Hi, I'd like us to make a wooden ride-on toy for indoors, for children from about one to three. Parents keep telling us these get boring after a few months, so ours has to become a rocker too. One adult should be able to change it over with one tool, and nothing should be left over to store or lose. Beginners will push it while learning to walk, older ones will scoot it, and an adult will sometimes push a child who has both feet up off the floor. It should also carry toys up to 150 mm tall. I want it in wood, with metal only for fastenings.

It has to park under a hall bench, so keep it within 800 x 400 x 500 mm (length, width, height) and under 6.5 kg. Seat no higher than 300 mm, please, for the little ones. Plan for a 25 kg rider, and for the 560 N seat overload in ASTM F963. On its wheels it mustn't tip on a 10 degree slope, and a 15 N push should roll it on a hard floor with that rider aboard. It will hit door sills at 2 m/s. Wherever the feet rest has to take 250 N on one side with the child seated. Wheels, and anything small or removable, must stay on under a 90 N pull. Gaps between moving parts should be under 5 mm or over 12 mm, because of fingers. Finishes to EN 71-3. The rocker should swing at least 10 degrees each way and then come up against something.

We'd sell about 400 a year. I need it to cost us no more than €110 each, tooling included, so watch what we spend up front. How it's made and who makes it is up to you.

**Design reasoning**

## What the brief turns into

- **Seat:** 560 N, so 280 N into each side of the body.
- **Door sill:** 25 kg of rider and about 5.7 kg of toy at 2 m/s. I take 2,700 N on one wheel, an estimate to be tested.
- **Feet:** 250 N near one end of whatever they rest on.
- **Cost:** a €10,000 mould over 400 toys is €25 each in the first year, almost a quarter of the €110. So there are no moulds or dies, only sheet, strip, dowel and turned wood.

## One toy, two undersides

| Choice | Options | Outcome |
|---|---|---|
| Becoming a rocker | Separate bolt-on runners | Two loose pieces to store while it rolls. Out |
| | **Wheeled chassis that turns over** | Nothing left over. Chosen |
| Body sides | Closed panels | About 0.6 kg more, so 6.3 of the 6.5 kg, and no side access to toys |
| | **Open frames** | 5.7 kg. Chosen |
| Wheel size | 80 mm | 16 N to push. Out |
| | **100 mm** | 13 N. Chosen |
| Axles | Steel rod across the toy | Strong and simple, but metal that isn't a fastening. Out |
| | **Wooden peg for each wheel** | Chosen, with a boss to shorten its lever |

The body is two plywood frames joined by a seat, a shelf and a batten. It stands between two arched plates. On wheels, the arches point up. Turned over, the toy stands on them with its wheels in the air.

Every connection between body and chassis therefore lies on one line, 79 mm above the floor when rolling: the footrest in the middle, four M6 screws at ±162 mm and two tie rods at ±245 mm. Notches in the frames sit on those rods, so the body drops into the same place either way up. Between the notches the frames' lower edge is straight, so that the body stands still by itself while the chassis is turned. Bowed, it would be a rocker without stops. Two more rods at ±325 mm tie the plate tips together and clear the ends of the body by at least 13 mm.

## Seat height against toy height

Above the footrest come the batten (20 mm) and the shelf (18 mm), which puts the shelf's top at 130 mm. The seat is at 300 mm and itself 18 mm thick, which leaves 152 mm for toys that need 150. A 25 mm batten would leave only 147 mm. The thinner one takes a 40 mm lock screw. The price is low side openings and no room for fingers over a tall toy. That room would take a seat some 20 mm higher, too high for the little ones.

The rails under the seat are 30 mm deep in 9 mm plywood. With 280 N shared by three screws over a 450 mm span, mid-rail bending is 15 N·m, or about 16 MPa at the middle screw hole. Birch plywood takes about 40 MPa.

## Wheels that roll easily and survive a sill

Rolling push is 301 N × 0.2 friction × 10.75 mm journal radius / 50 mm wheel radius = 13 N.

The tread runs 16 mm outside the plate. A 19.9 mm peg held in the plate alone would see 2,700 N × 16 mm = 43 N·m, which is 56 MPa. A 9 mm boss glued on the plate reaches into a recess in the wheel and cuts the lever to 7 mm: 19 N·m, or 24 MPa at the shoulder. Inside the socket I expect a local peak near 45 MPa, to be tested.

The peg has a 28 mm head. A maple bush with a 22 mm bore slides on behind the head and is then glued into the wheel, so it is both the bearing and the lock. The journal has 0.5 mm of running clearance and 0.5 mm of end play, as room for the wood to swell. The peg's inner end stays 0.5 mm below the plate's inner face. If it stood proud, it would run into the frame once the chassis is turned over.

## The swing and its stop

The arch radius is 1,000 mm. The rocker's seat is at 296 mm, so a rider's centre of mass at about 495 mm stays well below the arch's centre, and the toy rights itself. At 11 degrees each arch runs on into a straight flat, which meets the floor as a fixed stop.

Without the flats the arches would roll on to their tips, at about 19 degrees, with nothing to stop them. The flats reach out past the wheels' lowest point, so a harder swing lifts the wheels and can't roll on over them. To tip on over the end of a flat, the rider's mass would have to climb some 50 mm, where the swing up to the stop lifts it 9 mm. That is for a centred rider: with the mass 100 mm further back, towards the backrest, the climb is only some 18 mm.

The arches stand 75 mm from the footrest's axis, which keeps the wheels 14 mm up at the stops. At 64 mm they would come within 3 mm of the floor, and of any fingers on it.

## Hands and feet

The handle is a dowel with end balls, through a post at the front of the seat. The backrest has an 88 x 25 mm slot for the hands of a child who is learning to walk. It stands 96 mm inside the rear axle line, so leaning down on it doesn't tip the toy.

The footrest is a 300 mm dowel right through plates and frames, which leaves 150 − 106.5 = 43.5 mm for a foot outside each plate. At 350 mm, about 90 N on its end would tip the empty rocker. At 250 N on the very end, 150 mm from the middle, the lever to the frame is 56 mm: 14 N·m, or 9 MPa. One screw from below pins it to the batten. That draws the dowel up, so until its 0.6 mm of play in the frame is taken up, the screw hole can see up to 250 N × 150 mm = 38 N·m, about 43 MPa.

## Pieces, materials and processes

| Piece | Material | Process and what it asks |
|---|---|---|
| Side frames, chassis plates | Birch plywood, 9 and 12 mm | Routed from both faces, lacquered. Symmetrical, so one program makes left and right |
| Seat, shelf | 18 mm plywood, painted; ash-faced, lacquered | Routed, tongues rebated, edges bored in a jig |
| Post, backrest | 18 mm plywood, painted | Routed, one 3 mm round-over, flat foot; warning printed on the back of the backrest |
| Batten | Beech, oiled | Sawn strip, drilled |
| Handlebar, footrest | Beech dowel, lacquered; oiled | Sawn to length; footrest cross-drilled |
| Tie rods | Beech, painted | Dowel with turned tenons; shoulders set the chassis width |
| End balls | Beech, painted | Turned, blind bore |
| Stub axles, bushes | Beech; maple | Turned, oiled where they run |
| Wheels | Pine, lacquered | Turned in two chuckings, stepped flat bores |
| Axle bosses | 9 mm birch plywood | Routed from frame offcuts, left bare for glue |

Bought parts are 6 mm countersunk wood screws in two lengths, M6 countersunk screws in two lengths, and M6 tee nuts. All the screws take a 4 mm hex key. The tee nuts stay in the body, so converting wears no thread in wood.

## Order of assembly

1. Finish all pieces, with glue faces masked, and print the warning on the backrest.
2. Glue bar and balls to the post. Screw post and backrest to the seat from below.
3. Press in the tee nuts. Screw one frame to seat, shelf and batten, then the other.
4. Pass each axle through its bush and glue the bush into the wheel.
5. Glue the tie rods between the plates on a flat table, then the bosses, then the axles.
6. Lower the body in, push the footrest through, and fit the lock screw and four chassis screws.

To convert, undo those five screws, pull the footrest, lift the body, turn the chassis and refit.

## Check against the brief

| Target | Verdict |
|---|---|
| 800 x 400 x 500 mm | Met: 690 x 300 x 390 mm |
| Under 6.5 kg | Met: 5.7 kg, calculated |
| Seat at most 300 mm | Met as drawn: 300 mm on wheels, 296 mm as a rocker. With nothing in hand, wheels and frames need tolerances that can't raise it |
| Pushed by beginners | **Missed: the wheels can run away from a new walker** |
| Toys 150 mm tall | Met: 152 mm, loaded from the ends; the side openings are 114 mm |
| 560 N on the seat | To be tested; 16 MPa in the rail |
| 10 degree slope | Met: 13.8 degrees sideways, with the rider centred and all the mass taken 200 mm above the seat (122.5 mm half track / 500 mm) |
| 15 N push | To be tested; 13 N if friction is 0.2 |
| Sill at 2 m/s | To be tested on the first samples |
| 250 N on the footrest, child seated | To be tested; 9 MPa at the frame, up to 43 MPa at the screw hole |
| 90 N pull | To be tested; wheels are held by the axle heads, balls by glue, the footrest by its screw |
| Finger gaps | Met between the toy's own parts: wheel to plate 3.5 mm at most with all play, wheel to frame at least 12.5 mm. Open between arches and floor |
| Swing of 10 degrees, then a stop | Met: 11 degrees, then the flats meet the floor with the wheels 14 mm up. The stops are to be tested on a hard swing, with the rider sitting right back |
| One tool, nothing left over | Met: 4 mm key |
| Metal only for fastenings | Met |
| EN 71-3 | To be tested; the paint, lacquer, oil and printing ink are still to be chosen |
| €110 at 400 a year | Not costed; no moulds, shared sheet and few kinds of screw serve it. A joinery with a CNC router and a wood turner must quote before release |

Weak spots, and what must change before release:

- At 300 mm the seat is as high as the brief allows, and the smallest children may still only reach the floor on tiptoe. A lower seat means lower toys, so I need you to say which matters more.
- The wheels have no brake, and a new walker can push the toy away from under them. The rear wheels need a drag, to be worked out and tuned by trial, that the 4 mm key frees for riding. The model that follows doesn't have it yet, and that holds up its release.
- Standing on the very end of the footrest tips the empty toy, at about 250 N on wheels and 140 N, a child of 14 kg, as a rocker. It is not a step, and the warning on the backrest forbids standing there, but toddlers can't read. This stays open: the plates must stand wider apart, or the footrest must be shorter, at the cost of foot room. Whether feet rest well on 43.5 mm, and clear the footrest when scooting, is to be tested with children.
- Fingers on the floor can be caught under the arches and the stops, as with any rocking horse. The warning on the backrest names this too, but doesn't prevent it. Do your finger gaps apply to the floor as well? If so, the rocker's underside must change.
- The chassis is glued, so it has no screws to work loose, but a worn wheel can't be replaced. How long pegs and bushes last must be tested before release.
- The body stands still by itself, but it must not be ridden without the chassis.

design.py (build123d, millimetres) builds the pieces and their assembly, and ends with product, the parts list, where each made piece names the folder of its shop programs. Its other words: bodies: what moves as one, the first standing still; joins: how the copies of a body hold; joints: a tree, each at 0 in the pose drawn; after: joints that move first; holds_by: the pair that keeps a setting, or hand, or load; lifted: off the floor for this move; stops: copies that meet at the end of a range; rolls: how it runs on the floor; order: each copy with the way it comes from, and how far; show: about six seconds of the product at work; comes_out: pulls right out; along: threaded on before the wire is fixed; carries: the load of its use; yearly: how many are made in a year; spec: the ratings, loads, sizes and flows of such a product; turn: leaves its place by turning.

FILE: design.py
"""Toddler's wooden ride-on. Its chassis comes off and goes back on upside down, which makes it a rocker."""
from math import asin, cos, degrees, radians, sin, tan

from build123d import *


PLY = 9  # frames and axle bosses
PLATE_T = 12  # chassis plates
BOARD = 18  # seat, post and backrest; the shelf takes the same thickness
EASE = 1  # broken edges of the boards and the footrest
ROUND_OVER = 3  # edges of post and backrest

# Footrest: the heights on frames and plates count from its axis
FOOTREST_Z = 79
FOOTREST_D, FOOTREST_L = 25.4, 300  # a 1 inch dowel right through
FOOTREST_BORE = 26  # in the frames
FOOTREST_CLEAR = 29  # in the plates
BATTEN_W, BATTEN_H = 30, 20  # under the shelf; the lock screw pins the footrest and draws it up against this
NUT_RECESS_D, NUT_RECESS_DEPTH = 20, 3  # shuts the batten's tee nut in under the shelf
LOCK_SINK_D = 16  # sinks the lock screw's head below the round of the footrest

# Side frame
FRAME_TOP = 221
FRAME_TOP_L, FRAME_RAKE, FRAME_CORNER_R = 496, 15, 56
FRAME_H = 252  # down to a straight lower edge, on which the body stands still by itself
RAIL = 30
WINDOW_TOP_L, WINDOW_H, WINDOW_BOW_R = 450, 114, 2000  # it ends just above the chassis plates
WINDOW_TOP_R, WINDOW_LOW_R = 22, 12
SADDLE_D, SADDLE_L, SADDLE_MOUTH_R = 25.5, 100, 3  # notches, open below, that seat the body on the inner tie rods with all holes in line

# Seat and shelf
BODY_W = 170
SEAT_L, SEAT_SCREW_X = 420, 175
SHELF_L, SHELF_TOP, SHELF_SCREW_X = 556, 51, 242
GROOVE_W, SEAT_RUN_OUT, SHELF_RUN_OUT = 8, 10, 5  # grooves inside the frames, which run on past the ends of the boards
GROOVE_DEPTH, TONGUE_T = 3, 7.8

# Handle and backrest
POST_L, POST_H, POST_TAPER, POST_CORNER_R = 68, 88, 10, 16
BAR_D, BAR_H = 18, 64
BALL_D, BALL_Y, BALL_FLAT = 28, 58, 10
BALL_SEAT = 4  # the bore ends so far past the ball's centre
BACK_W, BACK_H, BACK_TAPER, BACK_CORNER_R, BACK_INSET = 160, 90, 9, 20, 2
SLOT_W, SLOT_H, SLOT_R, SLOT_UP = 88, 25, 10, 49
POST_SCREW_PITCH, BACK_SCREW_PITCH = 30, 110

# Chassis
PLATE_L, PLATE_BELOW, PLATE_ABOVE = 680, 49, 75  # deep enough to keep the rocker's wheels over 12 up at its stops
ARCH_R, FLAT_X, TIP_R = 1000, 191, 20  # the flats begin 11 degrees round the arch, and the rocker swings that far each way
CHASSIS_SCREW_X = 162  # level with the footrest, so that they fit either way up
ROD_D, ROD_X = 25, 325
INNER_ROD_X = 245  # level with the footrest, so that the body rests on them either way up
ROD_SOCKET_D, SOCKET_DEPTH = 15, 9  # rods and axles are tenoned into the plates
SIDE_PLAY = 0.5  # lets in frames whose plywood runs thick

# Wheels
WHEEL_D, WHEEL_X = 100, 295
TREAD_AT, SHOULDER_R, DOME_R = 14, 20, 90  # from its flat back to the tread the wheel is a ball
CENTRE_MARK_D = 3
AXLE_END_D = 12  # the wooden axle ends just below the plate's inner face, clear of the frame either way up
WHEEL_GAP = 2  # with all play it leaves under 5 to the plate and over 12 to the frame, as toys need for fingers
AXLE_SOCKET_D, BOSS_D, BOSS_CLEAR = 20, 45, 1
AXLE_HEAD_D, AXLE_HEAD_T = 28, 4
BUSH_D, BUSH_BORE, BUSH_L = 35, 22, 20
RECESS_D, HEAD_ROOM_D = 48, 30
RUNNING_PLAY, END_PLAY = 0.5, 0.5  # room for the wood to swell
GLUE_PLAY, END_ROOM, LEAD_IN = 0.1, 0.5, 0.5  # round a tenon, under its end and on its edge

# Countersunk 6 mm wood screws and DIN 7991 M6 screws take the same countersink and key
SCREW_D, HEAD_D, SINK_D, KEY_AF, KEY_DEPTH = 6, 12, 12.6, 4, 2.5
WOOD_SCREW_L, LONG_SCREW_L, POINT_L = 50, 70, 7
CHASSIS_SCREW_L, LOCK_SCREW_L, M6_PITCH = 20, 40, 1
CLEAR_D, PILOT_D, PILOT_PAST = 6.6, 4.5, 2
NUT_BARREL_D, NUT_BARREL_L, NUT_FLANGE_D, NUT_FLANGE_T = 7.5, 8, 19, 1.5  # tee nut M6 x 8

# Places and lengths that follow
AXLE_Z = WHEEL_D / 2
SEAT_Z = FOOTREST_Z + FRAME_TOP
FRAME_Y = BODY_W / 2 + PLY
PLATE_Y = FRAME_Y + SIDE_PLAY  # the chassis screws spring the plates in against the frames; they are drawn flat
OUTER_Y = PLATE_Y + PLATE_T
WHEEL_Y = OUTER_Y + WHEEL_GAP
POST_X = (POST_L - SEAT_L) / 2
BACK_X = (SEAT_L - BOARD) / 2 - BACK_INSET
JOURNAL_D = BUSH_BORE - RUNNING_PLAY
JOURNAL_L = BOSS_CLEAR + BUSH_L + END_PLAY / 2
AXLE_TENON_L = PLY + SOCKET_DEPTH - END_ROOM
AXLE_END_AT = PLY + PLATE_T - END_ROOM
RECESS_DEPTH = PLY + BOSS_CLEAR - WHEEL_GAP
HEAD_ROOM_DEPTH = RECESS_DEPTH + BUSH_L + AXLE_HEAD_T + END_PLAY
TONGUED_W = BODY_W + 2 * (GROOVE_DEPTH - END_ROOM)
SHELF_Z = FOOTREST_Z + SHELF_TOP - BOARD
LOCK_Z = FOOTREST_Z + (LOCK_SINK_D - SINK_D - FOOTREST_D) / 2
SUNK = (SINK_D - HEAD_D) / 2
BAR_L = 2 * (BALL_Y + BALL_SEAT)
ROD_L, ROD_TENON_L = 2 * PLATE_Y, SOCKET_DEPTH - END_ROOM
SIDES = (-1, 1)
SEAT_SCREWS = [(k * SEAT_SCREW_X, FRAME_TOP - BOARD / 2) for k in (-1, 0, 1)]
SHELF_SCREWS = [(k * SHELF_SCREW_X, SHELF_TOP - BOARD / 2) for k in (-1, 0, 1)]
BATTEN_SCREWS = [(0, SHELF_TOP - BOARD - BATTEN_H / 2)]
FRAME_SCREWS = SEAT_SCREWS + SHELF_SCREWS + BATTEN_SCREWS
POST_SCREWS = [(POST_X + k * POST_SCREW_PITCH / 2, 0) for k in SIDES]
BACK_SCREWS = [(BACK_X, k * BACK_SCREW_PITCH / 2) for k in SIDES]
CHASSIS_SCREWS = [(k * CHASSIS_SCREW_X, 0) for k in SIDES]
RODS = [(k * x, up) for x, up in ((ROD_X, TIP_R - PLATE_BELOW), (INNER_ROD_X, 0)) for k in SIDES]
AXLES = [(k * WHEEL_X, AXLE_Z - FOOTREST_Z) for k in SIDES]
SIDE_PILOT = WOOD_SCREW_L - PLY + GROOVE_DEPTH + PILOT_PAST
FOOT_PILOT = LONG_SCREW_L - BOARD + PILOT_PAST
ON_BASE = (Align.CENTER, Align.CENTER, Align.MIN)
HANGING = (Align.CENTER, Align.CENTER, Align.MAX)


def raked_trapezoid(top, top_length, height, bow_r, top_r, low_r):
    """A straight top, raked ends and a lower edge that is bowed if it has a radius."""
    with BuildSketch() as outline:
        with Locations((0, top - height)):
            Trapezoid(top_length + 2 * height * tan(radians(FRAME_RAKE)), height, 90 - FRAME_RAKE, align=(Align.CENTER, Align.MIN))
            if bow_r:
                Circle(bow_r, align=(Align.CENTER, Align.MIN), mode=Mode.INTERSECT)
        fillet(outline.vertices().sort_by(Axis.Y)[:2], low_r)
        fillet(outline.vertices().sort_by(Axis.Y)[-2:], top_r)
    return outline.sketch


def upright(width, height, taper, corner_r):
    """A tapered outline with a flat foot and round top corners."""
    with BuildSketch() as outline:
        Trapezoid(width, height, 90 - taper, align=(Align.CENTER, Align.MIN))
        fillet(outline.vertices().group_by(Axis.Y)[-1], corner_r)
    return outline.sketch


def frame_outline():
    blank = raked_trapezoid(FRAME_TOP, FRAME_TOP_L, FRAME_H, None, FRAME_CORNER_R, FRAME_CORNER_R)
    with BuildSketch() as outline:
        add(blank)
        with Locations(*[(k * INNER_ROD_X, (SADDLE_D - SADDLE_L) / 2) for k in SIDES]):
            SlotOverall(SADDLE_L, SADDLE_D, rotation=90, mode=Mode.SUBTRACT)
        fillet(outline.vertices().sort_by(Axis.Y)[:4], SADDLE_MOUTH_R)
    return outline.sketch


def groove_outlines():
    with BuildSketch() as grooves:  # their ends are routed round instead of tapering out
        for top, length in ((FRAME_TOP, SEAT_L + 2 * SEAT_RUN_OUT), (SHELF_TOP, SHELF_L + 2 * SHELF_RUN_OUT)):
            with Locations((0, top - BOARD / 2)):
                SlotOverall(length, GROOVE_W)
    return grooves.sketch


def window_outline():
    return raked_trapezoid(FRAME_TOP - RAIL, WINDOW_TOP_L, WINDOW_H, WINDOW_BOW_R, WINDOW_TOP_R, WINDOW_LOW_R)


def post_outline():
    return upright(POST_L, POST_H, POST_TAPER, POST_CORNER_R)


def backrest_outline():
    return upright(BACK_W, BACK_H, BACK_TAPER, BACK_CORNER_R)


def slot_outline():
    with BuildSketch() as outline, Locations((0, SLOT_UP)):
        RectangleRounded(SLOT_W, SLOT_H, SLOT_R)
    return outline.sketch


def plate_outline():
    """The arch runs on into a straight flat at each end; turned down, it is the rocker and the flats are its stops."""
    angle, end = asin(FLAT_X / ARCH_R), PLATE_L / 2
    flat_y = PLATE_ABOVE - ARCH_R + ARCH_R * cos(angle)
    end_y = flat_y - (end - FLAT_X) * tan(angle)
    with BuildSketch() as outline:
        with BuildLine():
            CenterArc((0, PLATE_ABOVE - ARCH_R), ARCH_R, 90 - degrees(angle), 2 * degrees(angle))
            Polyline((FLAT_X, flat_y), (end, end_y), (end, -PLATE_BELOW), (-end, -PLATE_BELOW), (-end, end_y), (-FLAT_X, flat_y))
        make_face()
        ends = outline.vertices().group_by(Axis.X)
        fillet(ends[0] + ends[-1], TIP_R)
    return outline.sketch


def above_foot(edge):
    return edge.center().Y > ROUND_OVER


def rims(board):
    """The edges round both faces of a board."""
    levels = board.edges().group_by(Axis.Z)
    return levels[0] + levels[-1]


def from_below(spots=((0, 0),)):
    return Locations(*[Plane((x, y, 0), z_dir=(0, 0, -1)) for x, y in spots])


def edge_pilots(screws, width=TONGUED_W, thickness=BOARD):
    return [Plane((x, side * width / 2, thickness / 2), z_dir=(0, side, 0)) for side in SIDES for x, _ in screws]


def foot_pilots(pitch):
    return [Plane((side * pitch / 2, 0, BOARD / 2), z_dir=(0, -1, 0)) for side in SIDES]


def lock_hole():
    return Plane.XZ.offset(FOOTREST_D / 2)


def make_side_frame():
    outline, window, grooves = frame_outline(), window_outline(), groove_outlines()
    with BuildPart() as frame:
        with BuildSketch():
            add(outline)
            add(window, mode=Mode.SUBTRACT)
            Circle(FOOTREST_BORE / 2, mode=Mode.SUBTRACT)
        extrude(amount=PLY)
        fillet(rims(frame), EASE)
        extrude(grooves, GROOVE_DEPTH, mode=Mode.SUBTRACT)
        with Locations((0, 0, PLY)):
            with Locations(*FRAME_SCREWS):
                CounterSinkHole(CLEAR_D / 2, SINK_D / 2, counter_sink_angle=90)
            with Locations(*CHASSIS_SCREWS):
                Hole(NUT_BARREL_D / 2)
    return frame.part


def cross_board(length, screws):
    """A board between the frames, with eased ends, and a tongue and pilot holes in each long edge."""
    with BuildPart() as board:
        Box(length, BODY_W, BOARD, align=ON_BASE)
        fillet(board.edges().filter_by(Axis.Y), EASE)
        with Locations((0, 0, BOARD / 2)):
            Box(length, TONGUED_W, TONGUE_T)
        with Locations(*edge_pilots(screws)):
            Hole(PILOT_D / 2, SIDE_PILOT)
    return board.part


def make_seat():
    board = cross_board(SEAT_L, SEAT_SCREWS)
    with BuildPart() as seat:
        add(board)
        with from_below(POST_SCREWS + BACK_SCREWS):
            CounterSinkHole(CLEAR_D / 2, SINK_D / 2, counter_sink_angle=90)
    return seat.part


def make_shelf():
    return cross_board(SHELF_L, SHELF_SCREWS)


def make_batten():
    with BuildPart() as batten:
        Box(BATTEN_W, BODY_W, BATTEN_H, align=ON_BASE)
        fillet(batten.edges().filter_by(Axis.Y), EASE)
        with Locations((0, 0, BATTEN_H)):
            CounterBoreHole(NUT_BARREL_D / 2, NUT_RECESS_D / 2, NUT_RECESS_DEPTH)
        with Locations(*edge_pilots(BATTEN_SCREWS, BODY_W, BATTEN_H)):
            Hole(PILOT_D / 2, SIDE_PILOT)
    return batten.part


def make_handle_post():
    outline = post_outline()
    with BuildPart() as post:
        extrude(outline, BOARD)
        fillet(rims(post).filter_by(above_foot), ROUND_OVER)
        with Locations((0, BAR_H, BOARD)):
            Hole(BAR_D / 2)
        with Locations(*foot_pilots(POST_SCREW_PITCH)):
            Hole(PILOT_D / 2, FOOT_PILOT)
    return post.part


def make_backrest():
    outline, slot = backrest_outline(), slot_outline()
    with BuildPart() as backrest:
        with BuildSketch():
            add(outline)
            add(slot, mode=Mode.SUBTRACT)
        extrude(amount=BOARD)
        fillet(rims(backrest).filter_by(above_foot), ROUND_OVER)
        with Locations(*foot_pilots(BACK_SCREW_PITCH)):
            Hole(PILOT_D / 2, FOOT_PILOT)
    return backrest.part


def make_handlebar():
    with BuildPart() as bar:
        Cylinder((BAR_D - GLUE_PLAY) / 2, BAR_L)
    return bar.part


def make_end_ball():
    with BuildPart() as ball:
        Sphere(BALL_D / 2)
        with Locations((0, 0, BALL_SEAT)):
            Cylinder(BAR_D / 2, BALL_D, align=HANGING, mode=Mode.SUBTRACT)
        split(bisect_by=Plane.XY.offset(-BALL_FLAT))
    return ball.part


def make_footrest():
    with BuildPart() as footrest:
        Cylinder(FOOTREST_D / 2, FOOTREST_L)
        chamfer(footrest.edges().filter_by(GeomType.CIRCLE), EASE)
        with Locations(lock_hole()):
            CounterSinkHole(CLEAR_D / 2, LOCK_SINK_D / 2, counter_sink_angle=90)
    return footrest.part


def make_chassis_plate():
    outline = plate_outline()
    with BuildPart() as plate:
        extrude(outline, PLATE_T, dir=(0, 0, 1))
        fillet(rims(plate), EASE)
        with Locations((0, 0, PLATE_T)):
            Hole(FOOTREST_CLEAR / 2)
            with Locations(*CHASSIS_SCREWS):
                CounterSinkHole(CLEAR_D / 2, SINK_D / 2, counter_sink_angle=90)
            with Locations(*AXLES):
                CounterBoreHole(AXLE_END_D / 2, AXLE_SOCKET_D / 2, SOCKET_DEPTH)
        with from_below(RODS):
            Hole(ROD_SOCKET_D / 2, SOCKET_DEPTH)
    return plate.part


def make_tie_rod():
    with BuildPart() as rod:
        Cylinder((ROD_SOCKET_D - GLUE_PLAY) / 2, ROD_L + 2 * ROD_TENON_L)
        chamfer(rims(rod), LEAD_IN)
        Cylinder(ROD_D / 2, ROD_L)
    return rod.part


def wheel_profile():
    """Radius and height of the back's rim, the tread, the start of the dome and its top."""
    blend = asin((WHEEL_D / 2 - SHOULDER_R) / (DOME_R - SHOULDER_R))
    dome_z = TREAD_AT - (DOME_R - SHOULDER_R) * cos(blend)
    rim = WHEEL_D / 2 * cos(asin(2 * TREAD_AT / WHEEL_D))
    return (rim, 0), (WHEEL_D / 2, TREAD_AT), (DOME_R * sin(blend), dome_z + DOME_R * cos(blend)), (0, dome_z + DOME_R)


def make_wheel():
    rim, tread, blend, top = wheel_profile()
    with BuildPart() as wheel:
        with BuildSketch(Plane.XZ):
            with BuildLine():
                Polyline(top, (0, 0), rim)
                RadiusArc(rim, tread, -WHEEL_D / 2)
                RadiusArc(tread, blend, -SHOULDER_R)
                RadiusArc(blend, top, -DOME_R)
            make_face()
        revolve(axis=Axis.Z)
        with from_below():
            Hole(RECESS_D / 2, RECESS_DEPTH)
            CounterBoreHole(HEAD_ROOM_D / 2, BUSH_D / 2, RECESS_DEPTH + BUSH_L, HEAD_ROOM_DEPTH)
        with Locations((0, 0, top[1])):
            Cone(0, CENTRE_MARK_D / 2, CENTRE_MARK_D / 2, align=HANGING, mode=Mode.SUBTRACT)
    return wheel.part


def make_wheel_bush():
    # Slid on the oiled axle and then glued into the wheel, it is the bearing and shuts the axle's head in
    with BuildPart() as bush:
        Cylinder((BUSH_D - GLUE_PLAY) / 2, BUSH_L, align=ON_BASE)
        chamfer(bush.edges().sort_by(Axis.Z)[-1], LEAD_IN)
        Hole(BUSH_BORE / 2)
    return bush.part


def make_stub_axle():
    # A headed peg, glued through boss and plate up to its shoulder
    with BuildPart() as axle:
        for d, length in ((AXLE_SOCKET_D, AXLE_TENON_L), (AXLE_END_D, AXLE_END_AT)):
            Cylinder((d - GLUE_PLAY) / 2, length, align=HANGING)
            chamfer(axle.edges().sort_by(Axis.Z)[0], LEAD_IN)
        Cylinder(JOURNAL_D / 2, JOURNAL_L, align=ON_BASE)
        with Locations((0, 0, JOURNAL_L)):
            Cylinder(AXLE_HEAD_D / 2, AXLE_HEAD_T, align=ON_BASE)
    return axle.part


def make_axle_boss():
    # Glued on the plate, it carries the axle's socket on into the wheel, close to the tread
    with BuildPart() as boss:
        Cylinder(BOSS_D / 2, PLY, align=ON_BASE)
        Hole(AXLE_SOCKET_D / 2)
    return boss.part


def socket_screw(length, cone_d):
    """A countersunk screw; a cone that is wider than the head ends in an upright rim."""
    with BuildPart() as screw:
        Cylinder(SCREW_D / 2, length, align=HANGING)
        Cone(SCREW_D / 2, cone_d / 2, (cone_d - SCREW_D) / 2, align=HANGING)
        Cylinder(HEAD_D / 2, length, align=HANGING, mode=Mode.INTERSECT)
        with BuildSketch():
            RegularPolygon(KEY_AF / 2, 6, major_radius=False)
        extrude(amount=-KEY_DEPTH, mode=Mode.SUBTRACT)
    return screw.part


def make_wood_screw(length=WOOD_SCREW_L):
    shank = socket_screw(length - POINT_L, HEAD_D)
    with BuildPart() as screw:
        add(shank)
        with Locations((0, 0, -length)):
            Cone(0, SCREW_D / 2, POINT_L, align=ON_BASE)
    return screw.part


def make_long_wood_screw():
    return make_wood_screw(LONG_SCREW_L)


def make_chassis_screw():
    return socket_screw(CHASSIS_SCREW_L, SINK_D)


def make_lock_screw():
    return socket_screw(LOCK_SCREW_L, SINK_D)


def make_tee_nut():
    with BuildPart() as nut:  # without the four prongs that bite into the wood
        Cylinder(NUT_BARREL_D / 2, NUT_BARREL_L, align=ON_BASE)
        Cylinder(NUT_FLANGE_D / 2, NUT_FLANGE_T, align=HANGING)
        Hole(SCREW_D / 2)
    return nut.part


def both_sides(y, spots=((0, 0),)):
    """Places at y from the middle, the left side first, with each piece's z pointing outward."""
    return [Location((x, side * y, FOOTREST_Z + up), (90, 90 + 90 * side, 0)) for side in SIDES for x, up in spots]

if __name__ == "__main__":
    frame, plate, rod, ball = make_side_frame(), make_chassis_plate(), make_tie_rod(), make_end_ball()
    wheel, bush, axle, boss = make_wheel(), make_wheel_bush(), make_stub_axle(), make_axle_boss()
    wood_screw, long_screw, chassis_screw, tee_nut = make_wood_screw(), make_long_wood_screw(), make_chassis_screw(), make_tee_nut()
    assembly = Compound(children=[
        *[place * frame for place in both_sides(BODY_W / 2)],  # Side frame
        Location((0, 0, SEAT_Z - BOARD)) * make_seat(),  # Seat-1
        Location((0, 0, SHELF_Z)) * make_shelf(),  # Shelf-1
        Location((0, 0, SHELF_Z - BATTEN_H)) * make_batten(),  # Batten-1
        Location((POST_X, BOARD / 2, SEAT_Z), (90, 0, 0)) * make_handle_post(),  # Handle post-1
        Location((POST_X, 0, SEAT_Z + BAR_H), (90, 0, 0)) * make_handlebar(),  # Handlebar-1
        *[place * ball for place in both_sides(BALL_Y, [(POST_X, FRAME_TOP + BAR_H)])],  # End ball
        Location((BACK_X - BOARD / 2, 0, SEAT_Z), (90, 90, 0)) * make_backrest(),  # Backrest-1
        Location((0, 0, FOOTREST_Z), (90, 0, 0)) * make_footrest(),  # Footrest-1
        *[place * plate for place in both_sides(PLATE_Y)],  # Chassis plate
        *[Location((x, 0, FOOTREST_Z + up), (90, 0, 0)) * rod for x, up in RODS],  # Tie rod
        *[place * boss for place in both_sides(OUTER_Y, AXLES)],  # Axle boss
        *[place * axle for place in both_sides(OUTER_Y + PLY, AXLES)],  # Stub axle
        *[place * bush for place in both_sides(WHEEL_Y + RECESS_DEPTH, AXLES)],  # Wheel bush
        *[place * wheel for place in both_sides(WHEEL_Y, AXLES)],  # Wheel
        *[place * wood_screw for place in both_sides(FRAME_Y - SUNK, FRAME_SCREWS)],  # Wood screw
        *[Location((x, y, SEAT_Z - BOARD + SUNK), (180, 0, 0)) * long_screw for x, y in POST_SCREWS + BACK_SCREWS],  # Long wood screw
        *[place * tee_nut for place in both_sides(BODY_W / 2, CHASSIS_SCREWS)],  # Tee nut
        Location((0, 0, SHELF_Z - NUT_RECESS_DEPTH), (180, 0, 0)) * tee_nut,  # Tee nut-5
        *[place * chassis_screw for place in both_sides(OUTER_Y, CHASSIS_SCREWS)],  # Chassis screw
        Location((0, 0, LOCK_Z), (180, 0, 0)) * make_lock_screw(),  # Lock screw-1
    ])


def copies(piece, *numbers):
    return [f"{piece}-{n}" for n in numbers]


def put(names, way, travel):
    return {"put": names, "from": way, "travel": travel}


def m6_screw(length):
    return {"bought": f"DIN 7991 M6x{length} countersunk socket screw with thread lock patch", "material": "steel", "finish": "blackened steel",
            "threads": [{"male": True, "d": SCREW_D, "pitch": M6_PITCH, "from": [0, 0, (SCREW_D - SINK_D) / 2], "to": [0, 0, -length]}]}

LEFT, RIGHT, ABOVE, BELOW = [0, -1, 0], [0, 1, 0], [0, 0, 1], [0, 0, -1]
CORNERS = {1: (-1, -1), 2: (1, -1), 3: (-1, 1), 4: (1, 1)}  # end and side of each wheel and chassis screw
UNSCREWED, LOCK_OUT = (360 * (length + 2) / M6_PITCH for length in (CHASSIS_SCREW_L, LOCK_SCREW_L))
PULLED_OUT = FOOTREST_L / 2 + OUTER_Y + 2
LOWERED = 200  # room to turn the chassis over
SCREWS_OUT = {"lock screw": LOCK_OUT, **{f"screw {n}": UNSCREWED for n in CORNERS}}

product = {
    "name": "Wooden ride-on toy and rocker",
    "yearly": 400,
    "pieces": {
        "Side frame": {"folder": "side_frame", "material": "plywood", "finish": "birch plywood"},
        "Seat": {"folder": "seat", "material": "plywood", "finish": "white paint"},
        "Shelf": {"folder": "shelf", "material": "plywood", "finish": "ash"},
        "Batten": {"folder": "batten", "material": "beech", "finish": "beech"},
        "Handle post": {"folder": "handle_post", "material": "plywood", "finish": "white paint"},
        "Handlebar": {"folder": "handlebar", "material": "beech", "finish": "beech"},
        "End ball": {"folder": "end_ball", "material": "beech", "finish": "white paint"},
        "Backrest": {"folder": "backrest", "material": "plywood", "finish": "white paint"},
        "Footrest": {"folder": "footrest", "material": "beech", "finish": "beech"},
        "Chassis plate": {"folder": "chassis_plate", "material": "plywood", "finish": "birch plywood"},
        "Tie rod": {"folder": "tie_rod", "material": "beech", "finish": "white paint"},
        "Axle boss": {"folder": "axle_boss", "material": "plywood", "finish": "birch plywood"},
        "Stub axle": {"folder": "stub_axle", "material": "beech", "finish": "beech"},
        "Wheel bush": {"folder": "wheel_bush", "material": "maple", "finish": "maple"},
        "Wheel": {"folder": "wheel", "material": "pine", "finish": "pine"},
        # Both wood screws are the furniture kind with a 4 mm hex socket
        "Wood screw": {"bought": f"WOOD {SCREW_D}x{WOOD_SCREW_L}", "finish": "blackened steel"},
        "Long wood screw": {"bought": f"WOOD {SCREW_D}x{LONG_SCREW_L}", "finish": "blackened steel"},
        "Chassis screw": m6_screw(CHASSIS_SCREW_L),
        "Lock screw": m6_screw(LOCK_SCREW_L),
        "Tee nut": {"bought": f"four-prong tee nut M6 x {NUT_BARREL_L}", "material": "steel", "finish": "zinc steel",
                    "threads": [{"male": False, "d": SCREW_D, "pitch": M6_PITCH, "from": [0, 0, -NUT_FLANGE_T], "to": [0, 0, NUT_BARREL_L]}]},
    },
    "bodies": {
        "body": ["Seat-1"],
        "chassis": [*copies("Chassis plate", 1, 2), *copies("Tie rod", 1, 2, 3, 4), *[f"{piece}-{n}" for piece in ("Axle boss", "Stub axle") for n in CORNERS]],
        "footrest": ["Footrest-1"],
        "lock screw": ["Lock screw-1"],
        **{f"wheel {n}": [f"Wheel-{n}", f"Wheel bush-{n}"] for n in CORNERS},
        **{f"screw {n}": [f"Chassis screw-{n}"] for n in CORNERS},
    },
    "joins": [
        ["Handlebar-1", "Handle post-1", "glue"],
        *[[ball, "Handlebar-1", "glue"] for ball in copies("End ball", 1, 2)],
        *[[f"Wheel bush-{n}", f"Wheel-{n}", "glue"] for n in CORNERS],
        *[[rod, plate, "glue"] for rod in copies("Tie rod", 1, 2, 3, 4) for plate in copies("Chassis plate", 1, 2)],
        *[[f"{piece}-{n}", f"Chassis plate-{(n + 1) // 2}", "glue"] for piece in ("Axle boss", "Stub axle") for n in CORNERS],
        *[[f"Stub axle-{n}", f"Axle boss-{n}", "glue"] for n in CORNERS],
        *[[f"Tee nut-{n}", f"Side frame-{(n + 1) // 2}", "press"] for n in CORNERS],  # its prongs hold it, not its barrel
        ["Tee nut-5", "Batten-1", "press"],
    ],
    "joints": [
        *[{"name": f"screw {n}", "type": "screw", "on": "body", "moves": f"screw {n}", "at": [end * CHASSIS_SCREW_X, side * OUTER_Y, FOOTREST_Z],
           "axis": [0, side, 0], "pitch": M6_PITCH, "range": [0, UNSCREWED], "comes_out": True} for n, (end, side) in CORNERS.items()],
        {"name": "lock screw", "type": "screw", "on": "body", "moves": "lock screw", "at": [0, 0, LOCK_Z], "axis": BELOW,
         "pitch": M6_PITCH, "range": [0, LOCK_OUT], "comes_out": True},
        # Without its lock screw the footrest pulls out to either side; it can then also be twisted
        {"name": "footrest", "type": "slide", "on": "body", "moves": "footrest", "at": [0, 0, FOOTREST_Z], "axis": LEFT,
         "range": [-PULLED_OUT, PULLED_OUT], "after": {"lock screw": LOCK_OUT}, "comes_out": True, "holds_by": ["Lock screw-1", "Footrest-1"]},
        # The chassis has no pivot: it is taken off, turned over by hand and set back into the saddles
        {"name": "chassis", "type": "turn-slide", "on": "body", "moves": "chassis", "at": [0, 0, FOOTREST_Z], "axis": BELOW, "about": [1, 0, 0],
         "range": {"slide": [0, LOWERED], "turn": [0, 180]}, "after": {**SCREWS_OUT, "footrest": PULLED_OUT, "chassis.slide": LOWERED},
         "comes_out": True, "lifted": True},
        *[{"name": f"wheel {n}", "type": "hinge", "on": "chassis", "moves": f"wheel {n}", "at": [end * WHEEL_X, side * WHEEL_Y, AXLE_Z],
           "axis": RIGHT} for n, (end, side) in CORNERS.items()],
    ],
    "stops": [{"joint": "chassis.slide", "at": 0, "between": ["Tie rod-3", "Side frame-1"]}],
    # With the chassis turned over it rocks on the arches instead, 11 degrees each way until their flats meet the floor
    "rolls": {"along": [-1, 0, 0], "wheels": [[f"wheel {n}", f"Wheel-{n}"] for n in CORNERS]},
    "order": [
        {"put": ["Seat-1"]},
        {"group": "handle", "steps": [{"put": ["Handle post-1"]}, put(["Handlebar-1"], LEFT, 80), put(["End ball-1"], LEFT, 20), put(["End ball-2"], RIGHT, 20)]},
        put(["@handle"], ABOVE, 20),
        put(["Backrest-1"], ABOVE, 20),
        put(copies("Long wood screw", 1, 2, 3, 4), BELOW, 85),
        *[{"group": f"frame {n}", "steps": [{"put": [f"Side frame-{n}"]}, put(copies("Tee nut", 2 * n - 1, 2 * n), inside, 15)]}
          for n, inside in ((1, RIGHT), (2, LEFT))],
        {"group": "batten", "steps": [{"put": ["Batten-1"]}, put(["Tee nut-5"], ABOVE, 15)]},
        put(["@frame 1"], LEFT, 20),
        put(copies("Wood screw", 1, 2, 3), LEFT, 55),
        put(["Shelf-1"], RIGHT, 20),
        put(["@batten"], RIGHT, 20),
        put(copies("Wood screw", 4, 5, 6, 7), LEFT, 55),
        put(["@frame 2"], RIGHT, 20),
        put(copies("Wood screw", *range(8, 15)), RIGHT, 55),
        *[{"group": f"wheel {n}", "steps": [
            {"put": [f"Wheel bush-{n}"]},
            put([f"Stub axle-{n}"], [0, side, 0], 50),
            put([f"Wheel-{n}"], [0, side, 0], 35)]} for n, (_, side) in CORNERS.items()],
        {"group": "chassis", "steps": [
            {"put": ["Chassis plate-1"]},
            put(copies("Tie rod", 1, 2, 3, 4), RIGHT, 20),
            put(["Chassis plate-2"], RIGHT, 20),
            *[put([name], [0, side, 0], 35) for n, (_, side) in CORNERS.items() for name in (f"Axle boss-{n}", f"@wheel {n}")]]},
        put(["@chassis"], BELOW, 120),
        put(["Footrest-1"], LEFT, PULLED_OUT),
        put(["Lock screw-1"], BELOW, 50),
        put(copies("Chassis screw", 1, 2), LEFT, 25),
        put(copies("Chassis screw", 3, 4), RIGHT, 25),
    ],
    "show": [
        {"move": {"roll": 300}, "seconds": 1.4},
        {"move": {"roll": 0}, "seconds": 1.4},
        {"move": SCREWS_OUT, "seconds": 0.5},
        {"move": {"footrest": PULLED_OUT}, "seconds": 0.5},
        {"move": {"chassis.slide": LOWERED}, "seconds": 0.5},
        {"move": {"chassis.turn": 180}, "seconds": 0.8},
        {"move": {"chassis.slide": 0}, "seconds": 0.5},
        {"move": {"footrest": 0}, "seconds": 0.5},
        {"move": dict.fromkeys(SCREWS_OUT, 0), "seconds": 0.5},
    ],
    "carries": [{"on": ["Seat-1"], "newtons": 560}],  # the overload of ASTM F963 at age three
    "spec": {"use": "toy, indoor", "size": [2 * WHEEL_X + WHEEL_D, FOOTREST_L, SEAT_Z + BACK_H], "grams": 5700,
             "loads": [{"on": "Footrest-1", "newtons": 250, "way": BELOW, "at": [0, EASE - FOOTREST_L / 2, FOOTREST_Z]},
                       {"on": "Handlebar-1", "newtons": 150, "way": [1, 0, 0], "at": [POST_X, -BALL_Y / 2, SEAT_Z + BAR_H]},
                       {"on": "Backrest-1", "newtons": 150, "way": [1, 0, 0], "at": [BACK_X, 0, SEAT_Z + SLOT_UP + SLOT_H]},
                       {"on": "Footrest-1", "newtons": 90, "way": LEFT},
                       {"on": "End ball-1", "newtons": 90, "way": LEFT},
                       {"on": "Wheel-1", "newtons": 90, "way": LEFT},
                       {"on": "Wheel-3", "newtons": 2700, "way": [1, 0, 0], "at": [-WHEEL_X, WHEEL_Y + TREAD_AT, AXLE_Z]}]},  # it meets a step at 2 m/s with 25 kg on the seat
}
